**Driverless forklift for cheese ripening stores**

**Who and why**
- Dairies move racks of ripening cheese day and night, in cold, damp aisles where drivers are hard to find.
- They need a laser-guided, counterbalanced forklift that works unattended and that the dairy's own fitters can maintain.
- Volume: 40 a year.

**The load**
- Rack: 2,000 kg, centre of mass 800 mm from the fork face, 2,080 mm wide, 2,400 mm high.
- Fork pockets: 1,560 mm between centres, 200 mm wide, open from the floor to 150 mm.
- Racks are stacked two high: forks reach at least 2,700 mm.
- Corrects sideways placing errors of 80 mm either way.

**Performance, laden**
- Travels at 1 m/s or more and lifts at 150 mm/s or more.
- Stops from full speed within 1.5 m.
- Runs 8 h between charges at a mean 2.4 kW, from 48 V floor chargers.

**Size and mass**
- Fork face to tail: at most 2,300 mm.
- Turning radius of the tail: at most 1,900 mm.
- Travelling: no wider than the rack, and under a 3,200 mm door.
- Target mass, empty with battery: 5,500 kg.

**Site**
- Sealed concrete, often wet, with drain slopes of 1 %.
- 4 to 15 °C, up to 95 % humidity.
- Navigation reflectors hang on the walls above carried racks.
- Forks hook on to ISO 2328 class 3A, like the site's other trucks.
- The battery comes out at floor level, without a hoist.

**Safety**
- ISO 3691-4. People are detected in both travel directions.

**Making it**
- Our trade is steel fabrication with a small machine shop.
- No dedicated dies, moulds or casting patterns. Two fitters and a crane assemble each truck.

---

**Keeping the drive wheel on the floor**

The rack decides the layout. I put the load wheels beside the mast's foot, 450 mm behind the fork face, so the load's lever is 450 + 800 = 1,250 mm and its moment is 2,000 × 1.25 = 2,500 kg m. One steered drive wheel stands 1,130 mm behind them. I estimate 3,300 kg on it with the truck empty, which restores 3,300 × 1.13 = 3,730 kg m, or 1.49 times the load's moment. Laden, (3,730 − 2,500) / 1.13 leaves 1,090 kg on the drive wheel.

That takes about 1,790 kg of ballast, some 1,150 mm behind the load axle. Without it the truck would restore only about 1,670 kg m and tip. Concrete would need over three times the volume, and cast iron needs a pattern. I use ten S235 slabs, 150 thick, in two stacks beside the drive, tied down by M16 rods. The lower two layers are 370 long, to clear the rear scanner's bracket, and the upper three are 400.

A body 200 mm longer would save about 1,790 × 200 / 1,350 = 265 kg of ballast. It would still miss the mass target and would use up the turning radius, so I keep it short.

**Reaching the second rack**

A single mast fails at the door. With the forks at 2,700, the carriage's upper rollers need rails to about 3,390, and the door is 3,200. So an inner mast rises 1,370 inside the outer one, and two leaf chains double that. The forks run from 75 to 2,815, and the closed mast is 2,210 high. At the top, the inner mast's upper rollers bear 120 below the outer uprights' ends; a stroke of 1,470 would leave them only 20.

The cylinders lift the load and carriage at twice their own speed, and the inner mast directly: 2 × 2,710 × 9.81 + 350 × 9.81 = 57 kN. Two cylinders of 55 bore give 65 kN at 143 bar, after friction. At 100 mm/s they take 4,752 mm² × 100 mm/s = 28.5 l/min, and the pump gives 29. They stand outside the uprights, which leaves the middle open for chains and hoses. Each chain carries 13.3 kN and breaks at 76.

The load turns the carriage with about 23.6 kN m. Over a roller span of 600 that is 20 kN a roller, and 22 to 23 with the carriage's own mass, against a rating of 34. A span of 400 would use the whole rating. With the rack shifted fully to one side, the nearer rollers would see about 36 over a span of 510 if the carriage twists freely; 600 leaves 36 × 510 / 600 = 31 kN. The inner mast's own rollers keep a span of 510. They stand wider apart, and the chains pull down 45 behind the cylinders, which takes off 2 × 2,710 × 9.81 × 0.045 = 2.4 kN m, so the nearer ones see about 32. That is close to the rating, so full side shift needs a test.

The forks are raked up by 1.5°, for the load and the rollers' play to take out. Their tips therefore enter a pocket at 75 + 1,600 × sin 1.5° = 117 mm.

**Placing a rack**

The fork plate slides 100 either way on four greased acetal pads. The pads' normal forces add up to about 125 kN, so I estimate 19 kN to move them greased and 32 dry. The 63/32 cylinder gives 33 on its weaker side. It moves a dry slide with almost nothing to spare, so greasing is a service duty; each pad has its own nipple.

**Driving, steering, stopping**

Laden, the truck weighs 8,240 kg. Rolling resistance of 2 % and a slope of 1 % ask for 2.4 kN, or 485 N m at a wheel of 200 radius. The motor gives 21 N m × 35, about 660 N m after losses, up to 1.2 m/s.

A motor that swivels with the wheel would drag its power cables through every turn. I stand it still on the drive plate, with its shaft down the steering axis into a bought gearbox. No cable crosses the joint. Scrubbing the 160-wide tyre on the spot takes about 0.5 × 32.4 kN × 0.16 / 4 = 650 N m. The steering motor's 225 N m through 96:24 teeth gives 870 after losses. A crossed roller bearing carries the wheel load, up to 3,900 kg at peak torque; the tyre is rated for 4,500.

Braking on the drive wheel alone fails. At a wet friction of 0.3 it holds 3.2 kN, which means 1.85 m from 1.2 m/s. So both inner load wheels house 400 N m brakes, adding 2 × 400 / 0.15 = 5.3 kN. Together that is 10.5 % of the weight; the drive wheel may lock and slide, so I count on 9.5 %. With a 0.2 s delay that gives about 1.1 m down the slope.

One load wheel a side would bear 3,560 kg, over the tyre's 2,500. Two share it at 17.5 kN each. Their 42CrMo4 axle, 50 across and held at both ends, sees 1.07 kN m / 12,270 mm³ = 88 MPa.

**Plate, fold and turn**

At 40 a year the structure is mostly cut plate and sawn section. The chassis's main plates are S355: 12 mm sides, 15 mm floor, 10 mm bulkhead, all welded. Axle bores are cut undersize and opened in line after welding, since welded plates stray. The mast is S355 profile with flame-cut and sawn ties. It hangs on two dowels while eight M20 bolts are started. The drive plate is milled in one set-up, so bearing, motor and pinions share one datum. Covers are mostly flat or folded S235; the rear doors are aluminium, light enough for one person. The two rear corner posts follow the doors' curve. A profile of our own section would need an extrusion die, so each post is a 12 mm S235 plate, cut to the curve and bevelled, with a rolled 25 × 3 strip welded on for the chamfer.

Gearbox, motors, bearings, tyres, cylinders, pump, forks, battery, controllers and scanners are bought as whole units, so a dairy can replace them.

**Seeing over and around the rack**

A carried rack tops out near 2,500, and forks first at 2,625. The navigation scanner sits on a pole, its base at 2,680 and its top at 2,818. The two side arches meet at a collar near the pole's top and brace it. Safety scanners sit outside both front corners, looking along the flanks, and one looks through a slot over the rear bumper. With the forks down, the fork plate blocks the front scanners. Forks first, the truck then creeps at 0.3 m/s, watched by sensors in the fork tips. So, on its way forks first, the controller keeps the forks at 375 and allows 1 m/s. That puts a rack's underside at 375 − 150 = 225, above the front scanners' 192 with 33 left for the forks' sag, and its top at 2,625. They may go down to enter a rack only in an aisle with nobody in it: a light curtain at each aisle's mouth, muted only while the truck itself passes, must stop the creep once anyone walks in, until the aisle is checked and reset.

**Battery, hoses and service**

48 V × 620 Ah is 29.8 kWh. At 80 % discharge that is 23.8, against 8 × 2.4 = 19.2. The battery rolls out sideways through a window in the frame, once it is unplugged and the side panel, the buffer screwed through it and an end stop are off. A closed wall keeps its gas from the contactors, and slots in the bulkhead vent it. Hoses and cables to the carriage run over second grooves in the chain pulleys, so they keep pace with the chains.

Assembly starts with the welded chassis. Then come the load wheels, the drive unit lowered in whole, ballast, mast, side shifter, hydraulics, control plate, battery and covers.

**Check against the brief**

The light curtains aren't in the model yet, and they hold up its release: where they stand in the dairy's aisles, and how their stop safely reaches the truck, have to be worked out with the buyer.

- 2,000 kg at 800 mm: stability met by calculation standing level, at 1.49; with the rack raised, shifted and braking on a slope it isn't shown, and has to be worked out before the tilt test; guide rollers at full side shift to be tested.
- Pockets: met, 117 at the tips under 150, forks at 1,560 centres and 125 wide in 200. Fork height: met, 2,815 against 2,700.
- Side correction: met, 100 each way against 80, if greased.
- Travel: met by calculation, 1.2 m/s drive end first, and 1 m/s forks first with the forks at 375; braking that way from 1 m/s is to be tested. It creeps at 0.3 forks first with the forks lower, and either way with them higher. Lift 200 mm/s against 150: met by calculation.
- Stopping: met by calculation, about 1.1 m of the 1.5 allowed, to be tested wet.
- 8 h at 48 V: met by calculation, 23.8 kWh against 19.2, to be tested at 4 °C, where the battery gives less.
- Fork face to tail: met, 2,035 of 2,300. Turning radius: met, 1,690 of 1,900.
- Width: met as drawn, 2,080 at the backrest with the shifter centred. That is the rack's own width, so the backrest must be cut to a minus tolerance. Height: met, 2,818 under 3,200.
- Mass: missed. I estimate about 6,240 kg against 5,500. The short body and the rack's long lever ask for the ballast, and I keep the stability. Can the buyer accept the extra 740 kg?
- Class 3A fork plate: met, 508 high, its lower edge 76 above the forks' undersides. Battery without a hoist: met, it rolls out 115 above the floor.
- Wet slopes: 3.2 kN of grip against 2.4 needed. That is thin, and to be tested.
- Damp air: missed as drawn, and to be tested once mended. The gears and hubs are only blackened, and the control bay isn't sealed. Before release the hubs need a rustproof coat, the gears a lasting grease, and the open electrics housings that keep damp out.
- ISO 3691-4: to be tested. Detecting people: to be tested drive end first, and forks first with the forks at 375, where scanners look ahead; missed forks first with the plate down, where only the two fork tips do and a person between them goes unseen. The curtains have to cure that.
- 40 a year without dies, moulds or patterns: met, with the corner posts welded from plate and strip. Assembly by two fitters and a crane: not shown, to be tried on the first truck.

design.py (build123d, millimetres) builds the pieces and their assembly, and ends with product, the parts list, where each made piece names the folder of its shop programs. Its other words: bodies: what moves as one, the first standing still; joins: how the copies of a body hold; joints: a tree, each at 0 in the pose drawn; stops: copies that meet at the end of a range; couples: gears, screws, belts and cables; rolls: how it runs on the floor; cables: drawn only; order: each copy with the way it comes from, and how far; show: about six seconds of the product at work; along: threaded on before the wire is fixed; yearly: how many are made in a year; spec: the ratings, loads, sizes and flows of such a product; drives: what moves each axis; tools: tool points with their payload; unit: two parts of one bought reducer or screw. Part 1 of 5:

FILE: design.py
"""Laser-guided counterbalanced fork AGV for cheese racks, 2,000 kg at 800 mm.

x runs from the forks to the drive end and is 0 at the front edge of the side panels; the near side is -y.
Flat plates lie on z = 0 and are sketched in the two vehicle coordinates of their plane.
"""
import math

from build123d import *


# Body
HALF_WIDTH = 715  # over the side panels
SKIN = 3
SIDE_T = 12
INSIDE = HALF_WIDTH - SKIN - SIDE_T  # inner faces of the frame sides
CLEARANCE = 40
EAVES = 1897  # top edge of frame and side panels
SHOULDER_X, SHOULDER_Z = 165, 1525  # the cut front corner
REAR = 1638  # rear edge of the side panels
CORNER = 22  # chamfer between side and rear face
DOOR_X = REAR + CORNER
KNEE, BOW, BOW_ANGLE = 960, 5100, 10.4  # the rear is upright to the knee, and an arc above it
SLOT_X, SLOT_Z = 1535, 205  # the rear scanner's slot reaches round the corners
SEAM_Z = 930  # between the two rear doors
GAP = 0.5

# Chassis
FLOOR_T = 15
FLOOR_TOP = CLEARANCE + FLOOR_T
WALL_T = 10
BULKHEAD_X = 345
BAY_X = BULKHEAD_X + WALL_T
BATTERY_WALL_X = 900
DECK_Z, DECK_T = 1000, 8
DECK_TOP = DECK_Z + DECK_T
RIBS_Z, RIB_DEPTH, RIB_T = (305, 1425), 120, 20  # behind the two bolted ties of the mast
CHEEK_Y, CHEEK_T, CHEEK_TOP = 471, 20, 470
NOSE_X, NOSE_Z = 10, 400
WING_X, WING_Z, WING_T = 75, 1690, 4
FRAME_INSET = 23  # rear edge of the frame sides, inside the panels' edge
FRAME_WINDOWS = [(515, 100, 895, 960), (400, 150, 560, 605), (110, 520, 320, 980), (380, 1060, 880, 1390), (380, 1620, 880, 1830), (1110, 1060, 1480, 1800)]
TUBE, TUBE_WALL, TUBE_X = 40, 6, 1055
TUBE_Z = (1040, EAVES - TUBE / 2)
RAIL_X, RAIL_FOOT, RAIL_HALF, RAIL_T = 1542, 35, 660, 25
RAIL_SETBACK = 5  # the upper rail clears the fold of the door
BULKHEAD_WAYS = {"cylinder": (415, 120, 70), "carriage": (120, 1300, 70), "wing": (600, 1150, 40), "scanner": (600, 400, 30)}  # y on both sides, z, clear bore
GROMMET_WALL, LEAD_WAY_D = 4, 14
ENCODER_WAY_Z, ENCODER_WAY_D = 1580, 30
VENT_Z, VENT_PITCH, VENT_COUNT = 1760, 36, 14
BAY_VENT_Z, BAY_VENT, BAY_VENT_COUNT = 890, (200, 20), 31  # outlet under the deck: 1,210 cm2, where IEC 62485-3 asks 1,150 for the battery on charge
BAY_INLET_X, BAY_INLET, BAY_INLET_PITCH, BAY_INLET_COUNT = 432, (120, 260), 310, 4  # inlet in the floor: 1,240 cm2
DECK_WAYS = {"hoses": (440, 415, 100), "battery": (705, 560, 100), "near": (420, -640, 40), "far": (420, 640, 40)}

# Bumper
BUMPER_X, BUMPER_TOP, BUMPER_T = 1645, 128, 8
LIP_X, LIP_HALF, LIP_Z = 1745, 600, 72
POST_OUTLINE = [(1438, CLEARANCE), (1538, CLEARANCE), (1538, 345), (1482, 345), (1482, 148)]
POST_T = 8
POST_SCREWS = [(1510, 75), (1510, 315)]

# Side panels and their fittings
ARCH_X = 905  # front edge of the blue plates
PANEL_SCREWS = [(295, 1445), (607, 1445), (808, 1567), (208, 1048), (290, 1240)]
REAR_PANEL_SCREWS = [(1579, 706)]
ARCH_SCREWS = [(1011, 1567), (960, 900), (960, 150), (1350, 600)]
HATCH, HATCH_T = (240, 115, 655, 640), 2
HATCH_SCREWS = [(375, 372), (626, 372)]
HATCH_OPENINGS = [(400, 150, 625, 335), (400, 410, 625, 605)]
SLIT_X, SLIT_Z = 705, 537
STOP_Z, STOP_Y, STOP_NOTCH_X, STOP_NOTCH_R = 1225, 662, -35, 100
STOP_BOX, STOP_BOX_H, STOP_FIXING = 68, 53, [(-20, -27), (20, 27)]
GUARD_X, GUARD_Z, GUARD_T, GUARD_R, GUARD_OUT = (-75, 44), (34, 330), 6, 10, 840
GUARD_LIP_X, GUARD_LIP_H, GUARD_TAPER_Y, GUARD_WINDOW_Z = (-55, -20), 70, 790, (86, 228)
GUARD_Y = INSIDE + SIDE_T  # the guard is screwed to the frame side, and the side panel is notched round it
GUARD_TONGUE, GUARD_PLATE_T = (95, 51, 160), 2  # rear, lower and upper edge
GUARD_SCREWS = [(74, 64), (74, 134)]
BUFFER_AT, BUFFER_D = (80, 210), 64
FRONT_SCANNER_AT, FRONT_SCANNER_FIXING = (-15, 778), [(-30, 0), (30, 0)]  # outside buffer and bumper post, so that each scanner sees along its whole flank
ISOLATOR_AT, ISOLATOR_D, ISOLATOR_DEPTH, ISOLATOR_FIXING = (1530, 1150), 60, 75, [(u * 30, v * 30) for u in (-1, 1) for v in (-1, 1)]  # on the far side

# Arch, pole and roof
ARCH_T, ARCH_TOP, ARCH_R = 6, 2500, 60
ARCH_FOOT_X, ARCH_TIP, ARCH_BELLY, ARCH_WAIST, ARCH_NECK = 1440, (1633, 544), (1313, 1218), (1150, 1925), (1250, 2200)
ARCH_SHOULDER_Z = 2045
ARCH_SLOT = [(1000, 2068), (1080, 1912), (1135, 2120), (1268, 2410), (1222, 2380), (1148, 2286)]
BRIDGE_X = (1190, 1405)
POLE_X, POLE_D, POLE_WALL, POLE_TOP = 1320, 133, 4, 2668
POLE_FOOT_D, POLE_FOOT_T, POLE_PCD = 210, 10, 178
COLLAR_HALF, COLLAR_T = 130, 8
BRIDGE_SCREWS = [(1225, 100), (1370, 100)]
CAP_D, CAP_T, NAVIGATION_PCD = 170, 12, 150
ROOF_JOINT_X, ROOF_END_X, PAD_T = TUBE_X, 1562, 15
PAD_TOP = EAVES + PAD_T
ROOF_SCREWS_X, PAD_SCREWS_X = (400, 700, 1000), (1110, 1480)
TOWER_AT, TOWER_D, TOWER_PCD, TOWER_TIER = (1378, -200), 66, 84, 59
ANTENNA_AT, ROOF_GLAND_AT = (1487, 40), (1465, -270)
GLAND_PITCH = 1.5  # M16 x 1.5, EN 60423
ROOF_PLUG_AT, ROOF_PLUG_D, ROOF_PLUG_HOLE = (1285, 655), 72, 62

# Rear doors and console
DOOR_HALF = HALF_WIDTH - CORNER - GAP
DOOR_R = 4  # inside the folds
DOOR_SCREWS_Y = (-550, -200, 200, 550)
DOOR_TOP_SCREW_X, DOOR_FOOT_SCREW_X = 1540, 1630
LATCH_Y, LATCH_Z = 230, 670
LOWER_DOOR_SCREWS = [(-610, 420), (610, 420)]
LEDGE_Y, LEDGE_W, LEDGE_DEPTH = 450, 100, 60  # with its screws out, each door still rests on its rail
CORNER_POST_SCREWS_Z, CORNER_POST_SCREWS_ANGLE, CORNER_POST_SCREW_INSET = (300, 800), (4, 9), 43
SOCKET_AT, SOCKET_SIZE = (202, 810), (140, 120)
SOCKET_FIXING = [(-58, -48), (58, 48), (-58, 48), (58, -48)]
CONSOLE_ANGLE, CONSOLE_W, CONSOLE_H, CONSOLE_DEPTH, CONSOLE_T = 7.4, 400, 320, 45, 2
SCREEN_V, SCREEN_W, SCREEN_H, SCREEN_RIM = 35, 330, 225, 16
GLASS_W, GLASS_H = SCREEN_W - 4 * SCREEN_RIM, SCREEN_H - 3 * SCREEN_RIM
SCREEN_FIXING = [(u * 157, SCREEN_V + v * 104) for u in (-1, 1) for v in (-1, 1)]
BUTTON_V, BUTTON_U = -115, {"stop": 140, "key": 50, "reset": -30, "start": -100}
REAR_SCANNER_X, REAR_SCANNER_Y, REAR_SCANNER_TOP, BRACKET_T = 1500, 290, 325, 5
REAR_SCANNER_FIXING = [(y, z) for y in (-62, 62) for z in (225, 295)]
BRACKET_SCREWS = [(45, -98), (45, 98)]

# Load wheels
AXLE_X, TYRE_D, WHEEL_W, HUB_D = 160, 300, 100, 240
AXLE_Z = TYRE_D / 2
BEARING_BORE, BEARING_D, BEARING_W = 50, 110, 27  # 6310-2RS
SHOULDER_BORE, SHOULDER_RELIEF, HUB_BORE = 98, 2, 65  # the hub's bore keeps the spacer in line for the axle
SHAFT_D, SEAT_D = BEARING_BORE - 0.02, BEARING_D - 0.03  # g6, N7
TYRE_SEAT_D = HUB_D + 0.2  # the tyre is pressed on
PIN_HOLE = BEARING_BORE + 0.4
PIN_HEAD_D, PIN_HEAD_T, PIN_PCD = 85, 12, 68
SPACER_D, WASHER_D, WASHER_T, WASHER_SINK = 63, 108, 5, 3  # each thrust washer lies in the mouth of a bearing seat, which centres it and which it shields
WASHER_PROUD, SEAT_DEPTH = WASHER_T - WASHER_SINK, BEARING_W + WASHER_SINK  # the washers are picked to leave 1 of end play between the welded plates
WHEEL_Y = [CHEEK_Y + CHEEK_T + GAP + WASHER_PROUD + k * (WHEEL_W + 2 * WASHER_PROUD) for k in range(2)]  # inner faces
JOURNAL_D, JOURNAL_PLAY, AXLE_SHOULDER = 40, 0.3, 1.5  # the shoulder stands clear of a cheek that is rolled over size
AXLE_STEP = INSIDE - GAP - CHEEK_Y - CHEEK_T  # from the cheek to the end that lies in the frame side
AXLE_LENGTH = AXLE_STEP + SIDE_T - 1
JOURNAL_OUT, KEEPER_FLAT, KEEPER_T, KEEPER_L, KEEPER_W = 16, 12, 6, 118, 44  # a keeper plate in a slot holds each axle against turning and walking, DIN 15058
KEEPER_SCREWS = [(-110, 0), (-65, 0)]  # from the axle; a key reaches these and the wheel brake's screws ahead of the lift cylinder
KEEPER_SLOT = (-CHEEK_T - KEEPER_T - GAP, -CHEEK_T + GAP)  # from the cheek's outer face
WHEEL_BRAKE_PCD, WHEEL_BRAKE_ANGLES, WHEEL_BRAKE_LEAD = 164, (125, 150, 210, 235), 60
WHEEL_BRAKE_DEPTH, DISC_FLOAT = 40, 2  # the disc stands clear of the pocket's floor, so the washers take the wheel's side thrust
POCKET_BORE, POCKET_D, POCKET_DEPTH = 130, 216, WHEEL_BRAKE_DEPTH + DISC_FLOAT  # the inner wheels house the wheel brakes
DRIVER_PCD, DRIVER_ANGLES, DRIVER_D, DRIVER_HOLE, DRIVER_L = 203, range(0, 360, 60), 8, 8.5, 10

# Drive and steering
DRIVE_X, WHEEL_D, DRIVE_WHEEL_W, RIM_D = 1290, 400, 160, 320  # the wheel bears 3,300 kg when the vehicle stands empty, and 3,900 at peak torque
WHEEL_Z = WHEEL_D / 2
WHEEL_PCD, WHEEL_BOLTS, TRACTION_RATIO = 130, 5, 35
WELL_D, WHEEL_WAY_X, WHEEL_WAY_HALF = 500, 1600, 150
MODULE, RING_TEETH, PINION_TEETH, BACKLASH = 3, 96, 24, 0.15
GEAR_CENTRES = MODULE * (RING_TEETH + PINION_TEETH) / 2
GEAR_Z, GEAR_W, GEAR_BOSS_D, GEAR_BOSS_H, GEAR_SPIGOT_H = WHEEL_D + 50, 35, 212, 3, 10
GEAR_BORE, GEAR_RECESS_D, GEAR_RECESS = 120, 206, 16
GEARBOX_PCD, GEARBOX_ANGLES, GEARBOX_FLANGE_T = 248, (10, 170, 205, 245, 295, 335), 16
SLEW_BORE, SLEW_D, SLEW_W, SLEW_PITCH = 160, 295, 35, 227.5
SLEW_INNER_PCD, SLEW_OUTER_PCD, SLEW_SINK = 184, 270, 10.8
SLEW_SEAT_D = SLEW_D + 0.2
SLEW_ANGLES = range(15, 360, 30)
SLEW_Z = GEAR_Z + GEAR_W + GEAR_BOSS_H
PLATE_LENGTH, PLATE_WIDTH, PLATE_T, PLATE_SEAT, PLATE_RELIEF_D, PLATE_RELIEF = 400, 590, 25, 4, 242, 6
PLATE_Z = SLEW_Z + SLEW_W - PLATE_SEAT
PLATE_TOP = PLATE_Z + PLATE_T
DRIVE_WALL_Y, DRIVE_WALL_T = 255, 25
PLATE_BOLTS_X = (-165, -60, 60, 165)
PLATE_DOWEL_D, PLATE_DOWEL_L, DOWEL_OUT = 10, 30, 12  # two dowels keep the steering's zero when the drive unit is refitted
DRIVE_WALL_CLAMPS = [(x, PLATE_Z - 70) for x in (980, 1130, 1280, 1430)]  # hold the wall while it is milled
MOTOR_D, MOTOR_H, MOTOR_SPIGOT_D, MOTOR_PCD, MOTOR_FLANGE_T, MOTOR_SHAFT_D = 200, 300, 100, 230, 20, 25
DIAGONALS = (45, 135, 225, 315)
KEY_W, KEY_H, KEY_L, KEY_SEAT, KEYWAY = 8, 7, 25, 8.5, 15.8  # DIN 6885 on a shaft of 25
MOTOR_KEYS_Z = (-60, MOTOR_H + 22)
BRAKE_D, BRAKE_H, BRAKE_PCD, BRAKE_ANGLES = 148, 64, 132, (90, 210, 330)
STEER_SPIGOT_D, STEER_FLANGE_T, STEER_FIXING = 55, 15, [(u * 55, v * 30) for u in (-1, 1) for v in (-1, 1)]
STEER_SHAFT_D, STEER_JOURNAL_D, PINION_SCREW_D = 32, 40, 12  # the shaft carries the overhung pinion; its end is tapped to DIN 332
PINION_W, PINION_H, PINION_HUB_D = 36, 64, 52
PINION_KEY_W, PINION_KEY_H, PINION_KEY_L, PINION_KEY_SEAT, PINION_KEYWAY = 10, 8, 50, 11, 19.3  # DIN 6885 on a shaft of 32
PINION_WASHER_D, PINION_WASHER_T, PINION_SINK = 40, 6, 8  # sunk, the screw's head passes 6 above the gearbox
ENCODER_SPIGOT_D, ENCODER_SHAFT_D, ENCODER_FIXING = 36, 10, [(u * 26, v * 26) for u in (-1, 1) for v in (-1, 1)]
ENCODER_PINION_W, ENCODER_HUB_D, ENCODER_PINION_H, SET_SCREW_Z = 15, 28, 70, 52
PINION_PHASE = 180 / PINION_TEETH
DRIVE_GUARD_X, DRIVE_GUARD_HALF, DRIVE_GUARD_SCREWS = 1535, 285, [(189, -120), (189, 120)]

# Ballast and battery
BALLAST_X, BALLAST_Y, BALLAST_W, BALLAST_T = 1115, 497, 395, 150
SHORT_SLAB, LONG_SLAB, BALLAST_RODS = 370, 400, (85, 305)  # the long slabs come straight down, 22 clear of the upper rear rail
SHORT_LAYERS, LAYERS, BALLAST_ROD_LENGTH = 2, 5, 790  # the restoring moment is 1.5 times that of the rated load
BATTERY_X, BATTERY_SIZE = 705, (355, 1223, 784)  # DIN 43531 C
TRACK_X, TRACK_H, TRACK_SCREW_Y = (590, 820), 60, 640
GUIDE_T, GUIDE_H, GUIDE_HALF, GUIDE_LEAD, GUIDE_FLARE = 4, 120, 690, 60, 11
GUIDE_X = [BATTERY_X + s * (BATTERY_SIZE[0] / 2 + 2.5) for s in (-1, 1)]
BATTERY_STOP_T, BATTERY_STOP_SCREWS = 8, [(-35, 55), (35, 55)]
CHARGE_X, CHARGE_SIZE, CHARGE_FIXING = 975, (70, 200), [(0, -120), (0, 120)]

# Mast
MAST_X, CHANNEL_W, CHANNEL_H, CHANNEL_WALL = 125, 160, 60, 18
OUTER_Y, INNER_Y = 370, 304  # backs of the webs
MAST_BACK = MAST_X + CHANNEL_W / 2
STROKE, RAISED = 1370, 950  # at full stroke the inner mast's upper rollers bear 120 below the outer uprights' ends
FOOT_T, FOOT_HALF = 25, 455
FOOT_TOP = CLEARANCE + FOOT_T
OUTER_TOP = 2130
INNER_Z, INNER_LENGTH = FOOT_TOP + 5 + RAISED, 2080
HEAD_Z, HEAD_T = INNER_Z + INNER_LENGTH, 60
HEAD_OUTLINE = [(120, 230), (45, 230), (45, 330), (108, 380), (108, 452), (280, 452), (345, 350)]
TIE_T, TIE_DEPTH, TIE_HALF, TOP_TIE_HALF = 60, 50, 385, 462
LOWER_TIE_Z, ANCHOR_TIE_Z = 330, 1450
MAST_BOLTS_Y = (-350, -250, 250, 350)
MAST_DOWEL_Y, MAST_DOWEL_D, MAST_DOWEL_L, MAST_DOWEL_OUT = 300, 16, 45, 16  # the mast hangs on two dowels while its bolts are started
INNER_TIE_T, INNER_TIE_H, INNER_TIES_Z = 20, 100, (10, 900)
CYLINDER_X, CYLINDER_Y, BARREL_D, CYLINDER_BORE, ROD_D = 145, 415, 65, 55, 40
BARREL_LENGTH, CYLINDER_BASE, CYLINDER_GLAND, CYLINDER_FOOT_T = 2080, 60, 90, 20
CYLINDER_FIXING = [(-47, -18), (-47, 18)]
STEADY_T, STEADY_FLOAT, STEADY_FIXING = 10, 5, [(90, -15), (90, 15)]  # the barrels float fore and aft, so the rods never guide the inner mast
ROLLER_D, ROLLER_W, ROLLER_RING_W, ROLLER_SPAN, CARRIAGE_SPAN = 123.4, 39.5, 30, 510, 600  # 22 to 23 kN on each of the carriage's rollers under the rated load
STUB_D, STUB_BASE, STUB_LENGTH, STUB_HOLE, STUB_SPIGOT_H = 66, 5, 43, 25, 15
SHIM_T = 1  # shims of 0 to 2 behind the rollers set the side play of the welded frames
CIRCLIP_GROOVE, CIRCLIP_T, CIRCLIP_SLOT = 47, 2, 2.15  # DIN 471
ROLLER_Z, CARRIAGE_ROLLER_RISE = 60, 30  # the lower rollers of inner mast and lowered carriage, above the inner uprights' ends
ROLLER_ROWS, CARRIAGE_ROWS = (0, ROLLER_SPAN), (0, CARRIAGE_SPAN)
PULLEY_X, PULLEY_Y, PULLEY_D, PULLEY_ROOT_D, PULLEY_W = 190, 140, 176, 140, 80
PULLEY_FLANGE, PULLEY_GROOVE = 5, 32
PULLEY_Z = HEAD_Z - 100
LUG_T, LUG_W = 20, 110
LUG_GAP = PULLEY_W + 2 * WASHER_PROUD + 2 * GAP
CHAIN_D, CHAIN_Y = 18, 159
CHAIN_R = (PULLEY_ROOT_D + CHAIN_D) / 2
ANCHOR_HEAD, ANCHOR_RISE = 70, 38  # two nuts clamp each anchor, and set the chain's length by 20 either way
ANCHOR_SHANK = ANCHOR_RISE + TIE_T + 40
HOSE_D, HOSE_Y, SENSOR_CABLE_D, SENSOR_CABLE_Y = 12, 122, 7, 110
CLAMP_REACH, CLAMP_H, CLAMP_SCREW, CLAMP_X, CLAMP_Z = 29, 41, -25, 57, 1865  # CLAMP_X on the carriage, CLAMP_Z on the bulkhead
CLAMP_SCREWS_Y = (-HOSE_Y - CLAMP_SCREW, HOSE_Y + CLAMP_SCREW)
WIRE_X, WIRE_FIXING = 265, [(55, -60), (55, 60)]
BOX_X, BOX_Z, BOX_DEPTH = (160, 370), (1925, 2235), 95
BOX_SCREWS_X = (225, 255)

# Carriage and forks
FORK_X, FORK_Z, FORK_Y = -290, 75 + 2 * RAISED, 780  # front of the shanks, top of the tines, their middles
FORK_LENGTH, FORK_T, FORK_W, FORK_TIP_T = 1600, 50, 125, 22
FORK_RAKE = 1.5  # degrees upward, which the rated load and the guides' play take out again
FORK_PLATE_X, FORK_PLATE_T, FORK_PLATE_HALF = FORK_X + FORK_T, 25, 900
FORK_PLATE_Z, FORK_PLATE_H = FORK_Z - FORK_T + 76, 508  # ISO 2328 class 3A
LIP_T, LIP_ANGLE = 21.5, 20  # of the plate's upper and lower edge, ISO 2328 class 3
NOTCH_PITCH, NOTCH_W, HOOK_H, HOOK_REACH, HOOK_DEPTH, HOOK_PLAY = 130, 20, 40, 44, 16, 0.5  # play of the hooks on the ground lips
FORK_STOP_Y = 870  # a screw's head at each end of the plate stops a fork from sliding off
SHIFT_BAR_T, SHIFT_BAR_H, SHIFT_BAR_INSET = 20, 120, 24
SHIFT_BAR_X = FORK_PLATE_X + FORK_PLATE_T
SHIFT_BACK = SHIFT_BAR_X + SHIFT_BAR_T
SHIFT_LOW, SHIFT_HIGH = FORK_PLATE_Z + SHIFT_BAR_INSET, FORK_PLATE_Z + FORK_PLATE_H - SHIFT_BAR_INSET
SHIFT, SHIFT_RAIL_HALF, SHIFT_RAIL_W, SHIFT_RAIL_H, SHIFT_RAIL_WALL = 100, 760, 90, 50, 15  # the rails stiffen the plate out to the forks; their tracks are left unpainted
BAR_X, BAR_T, BAR_H, BAR_HALF = SHIFT_BACK + SHIFT_RAIL_W / 2, 40, 150, 400  # bright drawn flat bar, h11
PAD_L, PAD_W, PAD_H, PAD_FLOOR, PAD_Y = 150, 58.8, 32, 8, 310  # under the rated load they need 19 kN to slide when greased, and 32 when run dry
GREASE_GROOVE_W, GREASE_GROOVE, GREASE_FLUTE_D = 6, 1.5, 16  # a nipple in the rail feeds each pad's back, and a groove leads on to its flanks
PAD_PINS, PAD_PIN_D, PAD_PIN_L, PAD_PIN_OUT = [(0, -50), (0, 50)], 20, 30, 6  # the pins take that thrust; the screw only keeps a pad on
PAD_SLOT, PAD_PIN_HOLE, PAD_SINK_D, PAD_SINK_Z = BAR_T + 0.4, PAD_PIN_D + 0.5, 12, 2.8
PAD_SLEEVE_D, PAD_SLEEVE_H, PAD_SLEEVE_HOLE = 8, 3, 8.5  # the screw is tightened on a steel sleeve, not on the acetal
BAR_TOP = SHIFT_HIGH - SHIFT_RAIL_WALL - PAD_FLOOR
BAR_BOTTOM = SHIFT_LOW + SHIFT_RAIL_WALL + PAD_FLOOR + 2
CARRIAGE_Y, CARRIAGE_T, CHEEK_WAY, CHEEK_WAY_D = 213, 25, (-21, 2300), 30
CARRIAGE_ROLLER_Z = INNER_Z + CARRIAGE_ROLLER_RISE + RAISED
ANCHOR_PLATE_X, ANCHOR_PLATE_Z = (-100, 150), 2130
SHIFT_CYLINDER_X, SHIFT_CLOSED, SHIFT_BORE, SHIFT_ROD_D, SHIFT_BARREL_D, SHIFT_PORT_H = -62, 440, 63, 32, 75, 52
CLEVIS_D, CLEVIS_W, CLEVIS_L, CLEVIS_THROAT, CLEVIS_PIN_D = 56, 56, 50, 30.5, 25  # the throat lets the cylinder swing by a degree, and holds it in line while the shifter is slid on
SHIFT_LUG_T, SHIFT_LUG_R, BARREL_LUG_X, ROD_LUG_FOOT = 25, 30, (-15, 75), 160  # both lugs lie in the cylinder's plane
SHIFT_Z = SHIFT_HIGH + SHIFT_LUG_T / 2
BARREL_EYE_Y = -170
ROD_EYE_Y = BARREL_EYE_Y + SHIFT_CLOSED + SHIFT
BACKREST_T, BACKREST_HALF, BACKREST_IN, BACKREST_LINTEL, BACKREST_TOP = 8, 1040, 770, 2530, 2880
BACKREST_SLOT, BACKREST_SLOT_Z, BACKREST_SLOT_PITCH, BACKREST_SLOTS = (55, 170), 2660, 140, 11
CREST_HALF, CREST_TOP = 330, 3055
BACKREST_SCREWS = [(s * y, z) for s in (-1, 1) for y in (805, 865) for z in (SHIFT_LOW + SHIFT_BAR_H / 2, SHIFT_HIGH - SHIFT_BAR_H / 2)]
SENSOR_AT, SENSOR_FIXING = (-260, 2940), [(-32, 0), (32, 0)]
DISTRIBUTOR_AT, DISTRIBUTOR_DEPTH = (SENSOR_AT[0], 2850), 30

# Hydraulics on the deck
TANK_AT, TANK_SIZE, TANK_T, TANK_END_T, TANK_BRIM = (680, -430), (300, 440, 240), 4, 8, 35
TANK_SCREWS = [(u * 170, v * 180) for u in (-1, 1) for v in (-1, 1)]
TANK_BOSS_D, TANK_BOSS_T, TANK_OPENING = 140, 10, 72
FILTER_Y, FILLER_Y, TANK_PORT_Z, TANK_PORT_D, TANK_PCD = 100, -120, 45, 27, 100
PUMP_AT, PUMP_BRACKET_SIZE, PUMP_BRACKET_T, PUMP_FOOT = (700, 80), (260, 240, 190), 6, 55
MOUNT_H, PUMP_MOUNTS = 30, [(u * 162, v * 90) for u in (-1, 1) for v in (-1, 1)]
PUMP_BOLTS, PUMP_FLANGE_T = [(-53, 0), (53, 0)], 14
PUMP_TOP = DECK_TOP + MOUNT_H + PUMP_BRACKET_SIZE[2]
VALVE_AT, VALVE_FIXING = (620, 400), [(u * 60, v * 72) for u in (-1, 1) for v in (-1, 1)]
PLUG_AT, PLUG_FIXING = (835, 560), [(0, -52), (0, 52)]

# Control plate: each unit's place (y, z), its base (width, height), and its depth
CONTROL_X, CONTROL_T, CONTROL_HALF = TUBE_X + TUBE / 2, 5, 600
CONTROL_SCREWS = [(y, z) for y in (-560, 0, 560) for z in TUBE_Z]
UNITS = {
    "Traction controller": ((-420, 1200), (212, 155), 75),
    "Pump controller": ((420, 1200), (212, 155), 75),
    "Steering controller": ((-150, 1200), (160, 120), 55),
    "Main contactor": ((130, 1200), (120, 70), 110),
    "Main fuse": ((130, 1400), (150, 50), 50),
    "Steering fuse": ((0, 1200), (110, 35), 30),
    "Control fuse": ((5, 1345), (110, 35), 30),
    "Key relay": ((0, 1440), (100, 40), 30),
    "Charge contactor": ((130, 1510), (150, 70), 50),
    "Converter": ((420, 1470), (200, 110), 60),
    "Vehicle computer": ((-420, 1730), (240, 160), 70),
    "Safety controller": ((-120, 1730), (200, 100), 115),
    "Terminal strip": ((130, 1730), (220, 60), 50),
    "Radio": ((420, 1730), (140, 100), 45),
}
CONTROL_WAYS = {"upper": (0, 1600, 70), "pump": (420, 1345, 70), "valves": (-420, 1350, 40)}  # y, z, clear bore
UNIT_EAR = 10  # fixing holes from the edge of a base
FAN_AT, FAN_SIZE, FAN_DEPTH, FAN_FIXING = (-120, 1470), 120, 38, [(u * 52.5, v * 52.5) for u in (-1, 1) for v in (-1, 1)]
BOARD_AT, BOARD_SIZE, BOARD_T, STANDOFF_H = (-420, 1470), (120, 80), 1.6, 10
BOARD_FIXING = [(u * 55, v * 35) for u in (-1, 1) for v in (-1, 1)]
HEADER_PITCH = 3.81
HEADERS = {"supply": (40, 1), "bus": (10, 1), "tower": (-30, 1), "valves": (0, -1), "enable": (38, -1)}  # across the board, and its upper or lower edge

# Metric screws: pitch, clearance hole, cap head's diameter, button head (diameter, height), hexagon head (width across flats, height)
PITCH = {3: 0.5, 4: 0.7, 5: 0.8, 6: 1, 8: 1.25, 10: 1.5, 12: 1.75, 14: 2, 16: 2, 20: 2.5, 24: 3}
CLEAR = {3: 3.4, 4: 4.5, 5: 5.5, 6: 6.6, 8: 9, 10: 11, 12: 13.5, 14: 15.5, 16: 17.5, 20: 22}
CAP_HEAD = {3: 5.5, 4: 7, 5: 8.5, 6: 10, 8: 13, 10: 16, 12: 18, 16: 24}
BUTTON_HEAD = {4: (7.6, 2.2), 5: (9.5, 2.75), 6: (10.5, 3.3), 8: (14, 4.4)}
HEXAGON = {14: (21, 8.8), 16: (24, 10), 20: (30, 12.5)}
NUT_H = {16: 14.8, 20: 18}
CLINCH = {4: (7.9, 2, 5.4), 6: (11, 4, 8.7)}  # self-clinching nuts: diameter, height, hole in the sheet

UP, DOWN, AFT, FORE, FAR, NEAR = (0, 0, 1), (0, 0, -1), (1, 0, 0), (-1, 0, 0), (0, 1, 0), (0, -1, 0)
SIDES = (-1, 1)
CUT = Mode.SUBTRACT
STANDING, HANGING = (Align.CENTER, Align.CENTER, Align.MIN), (Align.CENTER, Align.CENTER, Align.MAX)


# ---------------------------------------------------------------- patterns and features


def polar(pcd, angles):
    return [(pcd / 2 * math.cos(math.radians(a)), pcd / 2 * math.sin(math.radians(a))) for a in angles]


def about(centre, points):
    return [(centre[0] + u, centre[1] + v) for u, v in points]


def symmetric(half):
    """An outline from its half on the +y side."""
    return half + [(x, -y) for x, y in reversed(half)]


def facing(way, points):
    """Places whose z axis points that way."""
    return [Plane(point, z_dir=way).location for point in points]


def on_bow(angle, inset=0):
    """A point (x, z) of the rear arc, that far inside the side panels' edge."""
    return REAR - BOW + (BOW - inset) * math.cos(math.radians(angle)), KNEE + (BOW - inset) * math.sin(math.radians(angle))


def bow_top(inset):
    return on_bow(math.degrees(math.asin((EAVES - KNEE) / (BOW - inset))), inset)


def unit_fixing(name):
    width, height = UNITS[name][1]
    rows = (0,) if height < 105 else (UNIT_EAR - height / 2, height / 2 - UNIT_EAR)
    return [(s * (width / 2 - UNIT_EAR), v) for s in SIDES for v in rows]


def holes(d, points):
    with Locations(*points):
        Circle(d / 2, mode=CUT)


def panel(u0, v0, u1, v1, r=0, mode=Mode.ADD):
    """A rectangle between two corners."""
    with Locations(((u0 + u1) / 2, (v0 + v1) / 2)):
        if r:
            RectangleRounded(abs(u1 - u0), abs(v1 - v0), r, mode=mode)
        else:
            Rectangle(abs(u1 - u0), abs(v1 - v0), mode=mode)


def block(x, y, z, mode=Mode.ADD):
    """A box between two values on each axis."""
    with Locations((sum(x) / 2, sum(y) / 2, sum(z) / 2)):
        Box(abs(x[1] - x[0]), abs(y[1] - y[0]), abs(z[1] - z[0]), mode=mode)


def boss(d, z0, z1, points=((0, 0),), mode=Mode.ADD):
    """Upright cylinders from z0 to z1."""
    with Locations(*[(u, v, z0) for u, v in points]):
        Cylinder(d / 2, z1 - z0, align=STANDING, mode=mode)


def drill(d, depth, places):
    with Locations(*places):
        Cylinder(d / 2, depth, align=HANGING, mode=CUT)


def drill_blind(d, depth, places):
    """A hole that ends in the drill's point."""
    drill(d, depth, places)
    with Locations(*[place * Pos(0, 0, -depth) for place in places]):
        Cone(0, d / 2, 0.3 * d, align=HANGING, mode=CUT)


def tap_blind(d, depth, places):
    """Thread to that depth, and the tap drill three pitches further."""
    drill(d, depth, places)
    drill_blind(d - PITCH[d], depth + 3 * PITCH[d], places)


def folded(points, radii, t):
    """Section of a folded sheet: one face runs through the points with those radii, the metal lies to its left."""
    with BuildSketch() as section:
        with BuildLine():
            FilletPolyline(*points, radius=radii)
            offset(amount=t, side=Side.LEFT)
        make_face()
    return section.sketch


def lathe_section(points):
    """Half section (radius, z) of a round piece."""
    with BuildSketch(Plane.XZ) as section:
        Polygon(*points, align=None)
    return section.sketch


def channel_section(width, height, wall):
    """Channel with its back on the x axis, open toward +y."""
    with BuildSketch() as section:
        panel(-width / 2, 0, width / 2, height)
        panel(wall - width / 2, wall, width / 2 - wall, height, mode=CUT)
    return section.sketch


def gear_section(teeth):
    """Involute teeth of 20 degrees, one of them on +x."""
    pitch_r = MODULE * teeth / 2
    base, tip, root = pitch_r * math.cos(math.radians(20)), pitch_r + MODULE, pitch_r - 1.25 * MODULE
    involute = lambda r: math.sqrt((r / base) ** 2 - 1) - math.acos(base / r) if r > base else 0
    half = lambda r: (math.pi * MODULE / 2 - BACKLASH) / (2 * pitch_r) + involute(pitch_r) - involute(r)
    at = lambda r, side: (r * math.cos(half(r)), side * r * math.sin(half(r)))
    foot = max(base, root - 0.5)
    with BuildSketch() as tooth:
        with BuildLine():
            Polyline(*([at(foot, -1)] if foot > root else []), at(root - 0.5, -1), at(root - 0.5, 1), *([at(foot, 1)] if foot > root else []))
            for side in SIDES:
                ThreePointArc(at(foot, side), at((foot + tip) / 2, side), at(tip, side))
            Line(at(tip, -1), at(tip, 1))
        make_face()
    with BuildSketch() as section:
        Circle(root)
        with PolarLocations(0, teeth):
            add(tooth.sketch)
    return section.sketch


def far_side(part):
    """The other hand of a piece."""
    with BuildPart() as other:
        add(mirror(part, Plane.XZ, mode=Mode.PRIVATE))
    return other.part


# ---------------------------------------------------------------- chassis weldment

CORNER_POST_SCREWS = [(REAR - CORNER_POST_SCREW_INSET, z) for z in CORNER_POST_SCREWS_Z] + [on_bow(a, CORNER_POST_SCREW_INSET) for a in CORNER_POST_SCREWS_ANGLE]
BALLAST_TIES = [(BALLAST_X + x, s * BALLAST_Y) for s in SIDES for x in BALLAST_RODS]
TRACK_SCREWS = [(x, s * TRACK_SCREW_Y) for x in TRACK_X for s in SIDES]
STOP_SCREWS = [(BATTERY_X + u, s * (BATTERY_SIZE[1] / 2 + v)) for s in SIDES for u, v in BATTERY_STOP_SCREWS]
PIN_SCREWS = polar(PIN_PCD, (90, 270))
MAST_BOLTS = [(y, z + TIE_T / 2) for z in (LOWER_TIE_Z, ANCHOR_TIE_Z) for y in MAST_BOLTS_Y]
WING_WAY = (290, 575)
AXLE_AT = (AXLE_X, AXLE_Z)
WHEEL_BRAKE_FIXING = polar(WHEEL_BRAKE_PCD, WHEEL_BRAKE_ANGLES)
WHEEL_BRAKE_WAY = about(AXLE_AT, polar(WHEEL_BRAKE_PCD, [WHEEL_BRAKE_LEAD]))[0]
MAST_DOWELS = [(s * MAST_DOWEL_Y, ANCHOR_TIE_Z + TIE_T / 2) for s in SIDES]


def make_frame_side():
    with BuildPart() as side:
        with BuildSketch():
            with BuildLine():
                edge = REAR - FRAME_INSET
                Polyline(bow_top(FRAME_INSET), (SHOULDER_X + 2, EAVES), (WING_X, WING_Z), (WING_X, CHEEK_TOP), (NOSE_X, NOSE_Z), (NOSE_X, CLEARANCE),
                         (SLOT_X, CLEARANCE), (SLOT_X, SLOT_Z), (edge, SLOT_Z), (edge, KNEE))
                RadiusArc((edge, KNEE), bow_top(FRAME_INSET), FRAME_INSET - BOW)
            make_face()
            for window in FRAME_WINDOWS:  # the first lets the battery out, the second lies behind the hatch
                panel(*window, 12, CUT)
            holes(BEARING_BORE, [AXLE_AT])  # opened in line with the cheek after welding
            holes(ISOLATOR_D + 2, [ISOLATOR_AT])
            holes(5, about(ISOLATOR_AT, ISOLATOR_FIXING))
            holes(14, HATCH_SCREWS[:1])
            holes(8, PANEL_SCREWS + REAR_PANEL_SCREWS + ARCH_SCREWS + POST_SCREWS + GUARD_SCREWS + [BUFFER_AT])
            holes(6, CORNER_POST_SCREWS)
        extrude(amount=SIDE_T)
        tap_blind(6, 14, facing(FAR, [(x, EAVES, SIDE_T / 2) for x in ROOF_SCREWS_X + PAD_SCREWS_X]))
    return side.part


def make_floor():
    with BuildPart() as floor:
        with BuildSketch() as plan:
            panel(BAY_X, -INSIDE, BUMPER_X - BUMPER_T, INSIDE)
            chamfer(plan.vertices().group_by(Axis.X)[-1], 15)
            holes(WELL_D, [(DRIVE_X, 0)])
            panel(DRIVE_X, -WHEEL_WAY_HALF, WHEEL_WAY_X, WHEEL_WAY_HALF, 20, CUT)  # steered across, the wheel comes off rearward
            with Locations((CHARGE_X, 0)):
                RectangleRounded(CHARGE_SIZE[0] + 2, CHARGE_SIZE[1] + 2, 8, mode=CUT)
            with Locations((BAY_INLET_X, 0)), GridLocations(0, BAY_INLET_PITCH, 1, BAY_INLET_COUNT):
                RectangleRounded(*BAY_INLET, 15, mode=CUT)
            holes(16, BALLAST_TIES)
            holes(10, STOP_SCREWS)
            holes(8, TRACK_SCREWS + about((CHARGE_X, 0), CHARGE_FIXING) + about((REAR_SCANNER_X, REAR_SCANNER_Y), BRACKET_SCREWS))
        extrude(amount=FLOOR_T)
    return floor.part


def make_bulkhead():
    with BuildPart() as wall:
        with BuildSketch():
            panel(-INSIDE, CLEARANCE, INSIDE, EAVES)
            holes(CLEAR[20], MAST_BOLTS)
            holes(MAST_DOWEL_D + 0.5, MAST_DOWELS[:1])
            with Locations(MAST_DOWELS[1]):
                SlotOverall(MAST_DOWEL_D + 5, MAST_DOWEL_D + 0.5, mode=CUT)
            for y, z, d in BULKHEAD_WAYS.values():
                holes(d + 2 * GROMMET_WALL, [(-y, z), (y, z)])
            holes(ENCODER_WAY_D + 2 * GROMMET_WALL, [(0, ENCODER_WAY_Z)])
            holes(6, [(y, CLAMP_Z) for y in CLAMP_SCREWS_Y])
            with Locations((0, VENT_Z)), GridLocations(VENT_PITCH, 0, VENT_COUNT, 1):
                SlotOverall(140, 10, rotation=90, mode=CUT)
            with Locations((0, BAY_VENT_Z)), GridLocations(VENT_PITCH, 0, BAY_VENT_COUNT, 1):
                SlotOverall(*BAY_VENT, rotation=90, mode=CUT)
        extrude(amount=WALL_T)
    return wall.part


def make_battery_wall():
    """Without openings: it keeps the battery's gas from the contactors."""
    with BuildPart() as wall:
        with BuildSketch():
            panel(-INSIDE, FLOOR_TOP, INSIDE, DECK_Z)
        extrude(amount=WALL_T)
    return wall.part


def make_deck():
    with BuildPart() as deck:
        with BuildSketch():
            panel(BAY_X, -INSIDE, BATTERY_WALL_X + WALL_T, INSIDE)
            for x, y, d in DECK_WAYS.values():
                holes(d + 2 * GROMMET_WALL, [(x, y)])
            holes(8, about(TANK_AT, TANK_SCREWS) + about(PUMP_AT, PUMP_MOUNTS) + about(VALVE_AT, VALVE_FIXING))
            holes(6, about(PLUG_AT, PLUG_FIXING))
        extrude(amount=DECK_T)
    return deck.part


def make_mast_rib():
    with BuildPart() as rib:
        with BuildSketch():
            Polygon(*symmetric([(0, INSIDE), (RIB_DEPTH / 3, INSIDE), (RIB_DEPTH, OUTER_Y)]), align=None)
        extrude(amount=RIB_T)
    return rib.part


def make_wheel_cheek():
    with BuildPart() as cheek:
        with BuildSketch():
            Polygon((NOSE_X, CLEARANCE), (BULKHEAD_X, CLEARANCE), (BULKHEAD_X, CHEEK_TOP), (WING_X, CHEEK_TOP), (NOSE_X, NOSE_Z), align=None)
            holes(JOURNAL_D, [AXLE_AT])
            holes(8, about(AXLE_AT, KEEPER_SCREWS))
            holes(CLEAR[10], about(AXLE_AT, WHEEL_BRAKE_FIXING))
            holes(LEAD_WAY_D + 2 * GROMMET_WALL, [WHEEL_BRAKE_WAY])
        extrude(amount=CHEEK_T)
    return cheek.part


def make_near_wing():
    """Closes the column over the load wheels and carries the stop button."""
    with BuildPart() as wing:
        section = folded([(BULKHEAD_X, EAVES), (SHOULDER_X + 2, EAVES), (WING_X, WING_Z), (WING_X, CHEEK_TOP)], 10, WING_T)
        extrude(Plane.XZ.offset(CHEEK_Y) * section, amount=INSIDE - CHEEK_Y, dir=NEAR)
        drill(4, WING_T, facing(FORE, [(WING_X, -STOP_Y + u * s, STOP_Z + v) for u, v in STOP_FIXING for s in SIDES]))
        drill(14, WING_T, facing(FORE, [(WING_X, -STOP_Y, STOP_Z)]))
        drill(LEAD_WAY_D + 2 * GROMMET_WALL, WING_T, facing(UP, [(WING_WAY[0], -WING_WAY[1], EAVES)]))
    return wing.part


def make_far_wing():
    return far_side(make_near_wing())


def make_drive_wall(allowance=0):
    """Its top edge is milled, and is drilled and tapped after welding."""
    with BuildPart() as wall:
        with BuildSketch():
            panel(BATTERY_WALL_X + WALL_T, FLOOR_TOP, DRIVE_X + PLATE_LENGTH / 2, PLATE_Z + allowance)
            holes(CLEAR[8], DRIVE_WALL_CLAMPS)
        extrude(amount=DRIVE_WALL_T)
        if not allowance:
            tap_blind(12, 20, facing(FAR, [(DRIVE_X + x, PLATE_Z, DRIVE_WALL_T / 2) for x in PLATE_BOLTS_X]))
            drill_blind(PLATE_DOWEL_D, PLATE_DOWEL_L - DOWEL_OUT + 3, facing(FAR, [(DRIVE_X, PLATE_Z, DRIVE_WALL_T / 2)]))
    return wall.part


def make_cross_tube():
    with BuildPart() as tube:
        with BuildSketch(Plane.XZ):
            RectangleRounded(TUBE, TUBE, 2 * TUBE_WALL)
            RectangleRounded(TUBE - 2 * TUBE_WALL, TUBE - 2 * TUBE_WALL, TUBE_WALL, mode=CUT)
        extrude(amount=INSIDE, both=True)
        drill(6, TUBE_WALL, facing(AFT, [(TUBE / 2, y, 0) for y, z in CONTROL_SCREWS if z == TUBE_Z[0]]))
    return tube.part


def make_rear_rail():
    with BuildPart() as rail:
        with BuildSketch():
            Polygon(*symmetric([(RAIL_X, INSIDE), (RAIL_X + RAIL_FOOT, INSIDE), (RAIL_X + RAIL_FOOT, RAIL_HALF), (DOOR_X - SKIN, RAIL_HALF)]), align=None)
            holes(6, [(DOOR_FOOT_SCREW_X + RAIL_SETBACK, y) for y in DOOR_SCREWS_Y])
        extrude(amount=RAIL_T)
        tap_blind(8, 20, facing(AFT, [(DOOR_X - SKIN, s * LATCH_Y, RAIL_T / 2) for s in SIDES]))
    return rail.part


def make_bumper():
    with BuildPart() as bumper:
        half = INSIDE + BUMPER_T
        section = folded([(SLOT_X + 5, -half), (BUMPER_X, -half), (BUMPER_X, half), (SLOT_X + 5, half)], 20, BUMPER_T)
        extrude(section, amount=BUMPER_TOP - CLEARANCE, dir=UP)
    return bumper.part


def make_bumper_lip():
    with BuildPart() as lip:
        with BuildSketch() as plan:
            Polygon(*symmetric([(BUMPER_X, INSIDE - 15), (BUMPER_X + 12, INSIDE - 15), (LIP_X, LIP_HALF)]), align=None)
            fillet(plan.vertices().group_by(Axis.X)[-1], 60)
        extrude(amount=BUMPER_T)
    return lip.part


def ballast_slab(length):
    with BuildPart() as slab:
        with BuildSketch():
            panel(0, -BALLAST_W / 2, length, BALLAST_W / 2, 20)
            holes(CLEAR[20], [(x, 0) for x in BALLAST_RODS])
        extrude(amount=BALLAST_T)
        tap_blind(16, 30, facing(UP, [(length / 2, 0, BALLAST_T)]))  # for a lifting eye
    return slab.part


def make_short_ballast_slab():
    return ballast_slab(SHORT_SLAB)


def make_long_ballast_slab():
    return ballast_slab(LONG_SLAB)


def make_battery_guide():
    """Keeps the battery on its rollers when the vehicle brakes. Its face lies on z = 0, and both ends are bent back, to lead the battery in."""
    straight = GUIDE_HALF - GUIDE_LEAD
    with BuildPart() as guide:
        section = folded([(-GUIDE_HALF, GUIDE_FLARE), (-straight, 0), (straight, 0), (GUIDE_HALF, GUIDE_FLARE)], 2 * GUIDE_T, GUIDE_T)
        extrude(Plane.XZ * section, amount=GUIDE_H / 2, both=True)
    return guide.part


def make_battery_stop():
    with BuildPart() as stop:
        extrude(Plane.YZ * folded([(0, 150), (0, 0), (80, 0)], 20, BATTERY_STOP_T), amount=60, both=True)
        boss(CLEAR[10], 0, BATTERY_STOP_T, BATTERY_STOP_SCREWS, CUT)
    return stop.part


def make_scanner_bracket():
    with BuildPart() as bracket:
        section = folded([(-BRACKET_T, REAR_SCANNER_TOP - FLOOR_TOP - 5), (-BRACKET_T, 0), (70, 0)], 11, BRACKET_T)
        extrude(Plane.XZ * section, amount=115, both=True)
        boss(CLEAR[8], 0, BRACKET_T, BRACKET_SCREWS, CUT)
        drill(CLEAR[6], BRACKET_T, facing(AFT, [(0, y, z - FLOOR_TOP) for y, z in REAR_SCANNER_FIXING]))
    return bracket.part


# ---------------------------------------------------------------- covers, arch and pole


def make_side_panel():
    with BuildPart() as cover:
        with BuildSketch() as outline:
            Polygon((0, CLEARANCE), (ARCH_X - 1, CLEARANCE), (ARCH_X - 1, EAVES), (SHOULDER_X, EAVES), (0, SHOULDER_Z), align=None)
            fillet(outline.vertices().group_by(Axis.X)[0], 10)
            panel(-10, 0, GUARD_X[1] + 2, GUARD_Z[1] + 2, 2, CUT)
            panel(-10, 0, GUARD_TONGUE[0] + 2, GUARD_TONGUE[2] + 2, 2, CUT)
            holes(2 * STOP_NOTCH_R, [(STOP_NOTCH_X, STOP_Z)])
            panel(SLIT_X, SLIT_Z - SKIN / 2, ARCH_X, SLIT_Z + SKIN / 2, mode=CUT)
            for opening in HATCH_OPENINGS:
                panel(*opening, 15, CUT)
            holes(CLEAR[8], PANEL_SCREWS + [BUFFER_AT])
            holes(CLINCH[6][2], HATCH_SCREWS)
        extrude(amount=SKIN)
    return cover.part


def make_hatch():
    with BuildPart() as hatch:
        with BuildSketch():
            panel(*HATCH, 12)
            holes(CLEAR[6], HATCH_SCREWS)
        extrude(amount=HATCH_T)
    return hatch.part


def rear_side_panel(isolator):
    with BuildPart() as cover:
        with BuildSketch():
            with BuildLine():
                edge = REAR - GAP
                Polyline(bow_top(GAP), (ARCH_X + 1, EAVES), (ARCH_X + 1, CLEARANCE), (SLOT_X, CLEARANCE), (SLOT_X, SLOT_Z), (edge, SLOT_Z), (edge, KNEE))
                RadiusArc((edge, KNEE), bow_top(GAP), GAP - BOW)
            make_face()
            holes(CLEAR[8], REAR_PANEL_SCREWS + ARCH_SCREWS + POST_SCREWS)
            if isolator:
                holes(ISOLATOR_D + 2, [ISOLATOR_AT])
                holes(CLEAR[5], about(ISOLATOR_AT, ISOLATOR_FIXING))
        extrude(amount=SKIN)
    return cover.part


def make_near_rear_panel():
    return rear_side_panel(False)


def make_far_rear_panel():
    return rear_side_panel(True)


def make_near_arch():
    """Blue side plate that rises past the roof, rolls over and embraces half of the pole."""
    outer, spring = HALF_WIDTH + ARCH_T, ARCH_TOP - ARCH_R
    with BuildPart() as arch:
        with BuildSketch(Plane.XZ.offset(HALF_WIDTH)):
            with BuildLine():
                Polyline((BRIDGE_X[1], spring), (BRIDGE_X[0], spring), (ARCH_X, ARCH_SHOULDER_Z), (ARCH_X, CLEARANCE), (ARCH_FOOT_X, CLEARANCE), ARCH_TIP)
                ThreePointArc(ARCH_TIP, ARCH_BELLY, ARCH_WAIST)
                ThreePointArc(ARCH_WAIST, ARCH_NECK, (BRIDGE_X[1], spring))
            make_face()
            with BuildSketch(mode=CUT) as slot:
                Polygon(*ARCH_SLOT, align=None)
                fillet(slot.vertices(), 9)
            holes(CLEAR[8], ARCH_SCREWS + POST_SCREWS[1:])
        extrude(amount=ARCH_T)
        bridge = folded([(-GAP, ARCH_TOP), (-outer, ARCH_TOP), (-outer, spring - 1)], ARCH_R, ARCH_T)
        extrude(Plane.YZ.offset(BRIDGE_X[0] + 1) * bridge, amount=BRIDGE_X[1] - BRIDGE_X[0] - 2, dir=AFT)
        boss(POLE_D + 2, ARCH_TOP - ARCH_T, ARCH_TOP, [(POLE_X, 0)], CUT)
        boss(CLEAR[8], ARCH_TOP - ARCH_T, ARCH_TOP, [(x, -y) for x, y in BRIDGE_SCREWS], CUT)
    return arch.part


def make_far_arch():
    return far_side(make_near_arch())

def make_bumper_post():
    with BuildPart() as post:
        with BuildSketch() as outline:
            Polygon(*POST_OUTLINE, align=None)
            fillet(outline.vertices(), 5)
            holes(CLEAR[8], POST_SCREWS)
        extrude(amount=POST_T)
    return post.part


def make_near_corner_guard():
    """Cage of a front scanner: a forked web on the frame side, and two shelves that are folded outward and end in lips."""
    (front, back), (low, high) = GUARD_X, GUARD_Z
    with BuildPart() as guard:
        section = folded([(-GUARD_OUT, low + GUARD_LIP_H), (-GUARD_OUT, low), (-GUARD_Y, low), (-GUARD_Y, high), (-GUARD_OUT, high), (-GUARD_OUT, high - GUARD_LIP_H)], GUARD_T + GUARD_R, GUARD_T)
        extrude(Plane.YZ.offset(front) * section, amount=back - front, dir=AFT)
        with BuildSketch():
            bend = GUARD_OUT - GUARD_T - GUARD_R - 4
            Polygon((back, 0), (front, 0), (front, -GUARD_TAPER_Y), (GUARD_LIP_X[0], -bend), (GUARD_LIP_X[0], -GUARD_OUT), (GUARD_LIP_X[1], -GUARD_OUT), (GUARD_LIP_X[1], -bend), (back, -GUARD_TAPER_Y), align=None)
        extrude(amount=high, dir=UP, mode=Mode.INTERSECT)
        with BuildSketch(Plane.XZ.offset(GUARD_Y)):
            panel(back, GUARD_TONGUE[1], GUARD_TONGUE[0], GUARD_TONGUE[2])
            holes(CLEAR[8], GUARD_SCREWS)
        extrude(amount=GUARD_T)
        with BuildSketch(Plane.XZ.offset(GUARD_Y)):
            panel(front - 20, GUARD_WINDOW_Z[0], 0, GUARD_WINDOW_Z[1], 12)
        extrude(amount=GUARD_T, mode=CUT)
        boss(CLEAR[5], low, low + GUARD_T, about((FRONT_SCANNER_AT[0], -FRONT_SCANNER_AT[1]), FRONT_SCANNER_FIXING), CUT)
    return guard.part


def make_far_corner_guard():
    return far_side(make_near_corner_guard())


def make_guard_plate():
    """Spreads the screws' grip over the guard's tongue."""
    with BuildPart() as plate:
        with BuildSketch() as outline:
            (rear, low, high), top = GUARD_TONGUE, GUARD_Z[1] - GUARD_T - GUARD_R - 1
            Polygon((5, low), (rear, low), (rear, high), (GUARD_X[1], high), (GUARD_X[1], top), (5, top), align=None)
            fillet(outline.vertices(), 2)
            holes(CLEAR[8], GUARD_SCREWS)
        extrude(amount=GUARD_PLATE_T)
    return plate.part


POST_LEG_T, POST_BEVEL = 12, 4.25  # the bevel lies against the strip's back
POST_FACE = SKIN + SIDE_T
CORNER_SECTION = [(-58, POST_FACE), (POST_FACE - POST_BEVEL, POST_FACE), (CORNER - SKIN, CORNER - SKIN + POST_BEVEL),
                  (CORNER - SKIN, POST_FACE + POST_LEG_T), (-58, POST_FACE + POST_LEG_T)]  # aft and inward from the side panel's edge
STRIP_SECTION = [(2.5, 2.5), (20.2, 20.2), (18.1, 22.3), (0.4, 4.6)]  # flat bar 25 x 3, at 45 degrees


def up_corner(points):
    """A section that follows the near rear corner: upright to the knee, and round the arc above it."""
    with BuildPart() as piece:
        with BuildSketch(Plane((REAR, -HALF_WIDTH, KNEE))) as section:
            Polygon(*points, align=None)
        extrude(amount=KNEE - SLOT_Z, dir=DOWN)
        revolve(section.sketch, Axis((REAR - BOW, 0, KNEE), NEAR), BOW_ANGLE)
    return piece.part


def make_near_corner_strip():
    """Rolled, and welded to the post's bevel as the corner's chamfer."""
    return up_corner(STRIP_SECTION)


def make_near_corner_post():
    """Flat plate inside the frame side, cut to the arc; its rear edge backs the doors."""
    with BuildPart() as post:
        add(up_corner(CORNER_SECTION))
        drill(CLEAR[6], POST_LEG_T, facing(FAR, [(x, POST_LEG_T - INSIDE, z) for x, z in CORNER_POST_SCREWS]))
    return post.part


def make_far_corner_post():
    return far_side(make_near_corner_post())


def make_far_corner_strip():
    return far_side(make_near_corner_strip())


CONSOLE = Plane((on_bow(CONSOLE_ANGLE, -CORNER)[0], 0, on_bow(CONSOLE_ANGLE, -CORNER)[1]), x_dir=FAR, z_dir=(math.cos(math.radians(CONSOLE_ANGLE)), 0, math.sin(math.radians(CONSOLE_ANGLE)))).offset(-CONSOLE_DEPTH)


def make_upper_door():
    radius, lean, foot = BOW + CORNER, math.radians(BOW_ANGLE), SEAM_Z + SKIN
    apex = KNEE + radius * math.tan(lean / 2)
    top = (DOOR_X - (EAVES - apex) * math.tan(lean), EAVES)
    with BuildPart() as door:
        section = folded([(DOOR_FOOT_SCREW_X - 18, foot), (DOOR_X, foot), (DOOR_X, apex), top, (DOOR_TOP_SCREW_X - 18, EAVES)], [DOOR_R + SKIN, radius, DOOR_R + SKIN], SKIN)
        extrude(Plane.XZ * section, amount=DOOR_HALF, both=True)
        for s in SIDES:  # the lower fold passes between the corner posts
            block((RAIL_X, DOOR_X), (s * RAIL_HALF, s * DOOR_HALF), (foot, foot + DOOR_R + SKIN + 2), CUT)
        with BuildSketch(CONSOLE):
            Rectangle(CONSOLE_W + 0.1, CONSOLE_H + 0.1)
        extrude(amount=2 * CONSOLE_DEPTH, mode=CUT)
        boss(CLEAR[6], foot, foot + SKIN, [(DOOR_FOOT_SCREW_X, y) for y in DOOR_SCREWS_Y], CUT)
        boss(CLINCH[6][2], EAVES - SKIN, EAVES, [(DOOR_TOP_SCREW_X, y) for y in DOOR_SCREWS_Y], CUT)
    return door.part


def make_console():
    """Tray for screen and buttons, welded into the upper door."""
    u, v, rim, r = CONSOLE_W / 2, CONSOLE_H / 2, CONSOLE_DEPTH + 2, 2 * CONSOLE_T
    with BuildPart() as tray:
        extrude(Plane.XZ * folded([(-u, rim), (-u, 0), (u, 0), (u, rim)], r, CONSOLE_T), amount=v - r - CONSOLE_T, both=True)
        extrude(Plane.YZ * folded([(-v, rim), (-v, 0), (v, 0), (v, rim)], r, CONSOLE_T), amount=u - r - CONSOLE_T, both=True)
        with BuildSketch():
            with Locations((0, SCREEN_V)):
                RectangleRounded(SCREEN_W - 2 * SCREEN_RIM + 2, SCREEN_H - 2 * SCREEN_RIM + 2, 2)
        extrude(amount=CONSOLE_T, mode=CUT)
        boss(22.5, 0, CONSOLE_T, [(u, BUTTON_V) for u in BUTTON_U.values()], CUT)  # IEC 60947-5-1
        boss(CLINCH[4][2], 0, CONSOLE_T, SCREEN_FIXING, CUT)
    return tray.part


def make_lower_door():
    with BuildPart() as door:
        with BuildSketch():
            panel(-DOOR_HALF, SLOT_Z, DOOR_HALF, SEAM_Z - 2, 3)
            panel(REAR_SCANNER_Y - 87, SLOT_Z - 10, REAR_SCANNER_Y + 87, REAR_SCANNER_TOP + 7, 5, CUT)
            with Locations(SOCKET_AT):
                RectangleRounded(82, 62, 4, mode=CUT)
            holes(CLEAR[8], [(s * LATCH_Y, LATCH_Z) for s in SIDES])
            holes(CLINCH[4][2], about(SOCKET_AT, SOCKET_FIXING))
            holes(CLINCH[6][2], LOWER_DOOR_SCREWS)
        extrude(amount=SKIN)
    return door.part


def make_door_ledge():
    """Welded inside a door, whose inner face is x = 0"""
    with BuildPart() as ledge:
        with BuildSketch() as plan:
            panel(-LEDGE_DEPTH, -LEDGE_W / 2, 0, LEDGE_W / 2)
            fillet(plan.vertices().group_by(Axis.X)[0], 20)
        extrude(amount=SKIN)
    return ledge.part


EAVES_Y = INSIDE + SIDE_T / 2


def make_roof():
    with BuildPart() as roof:
        with BuildSketch():
            panel(BULKHEAD_X, -HALF_WIDTH + GAP, ROOF_JOINT_X - 1, HALF_WIDTH - GAP, 3)
            holes(CLEAR[6], [(x, s * EAVES_Y) for x in ROOF_SCREWS_X for s in SIDES])
        extrude(amount=SKIN)
    return roof.part
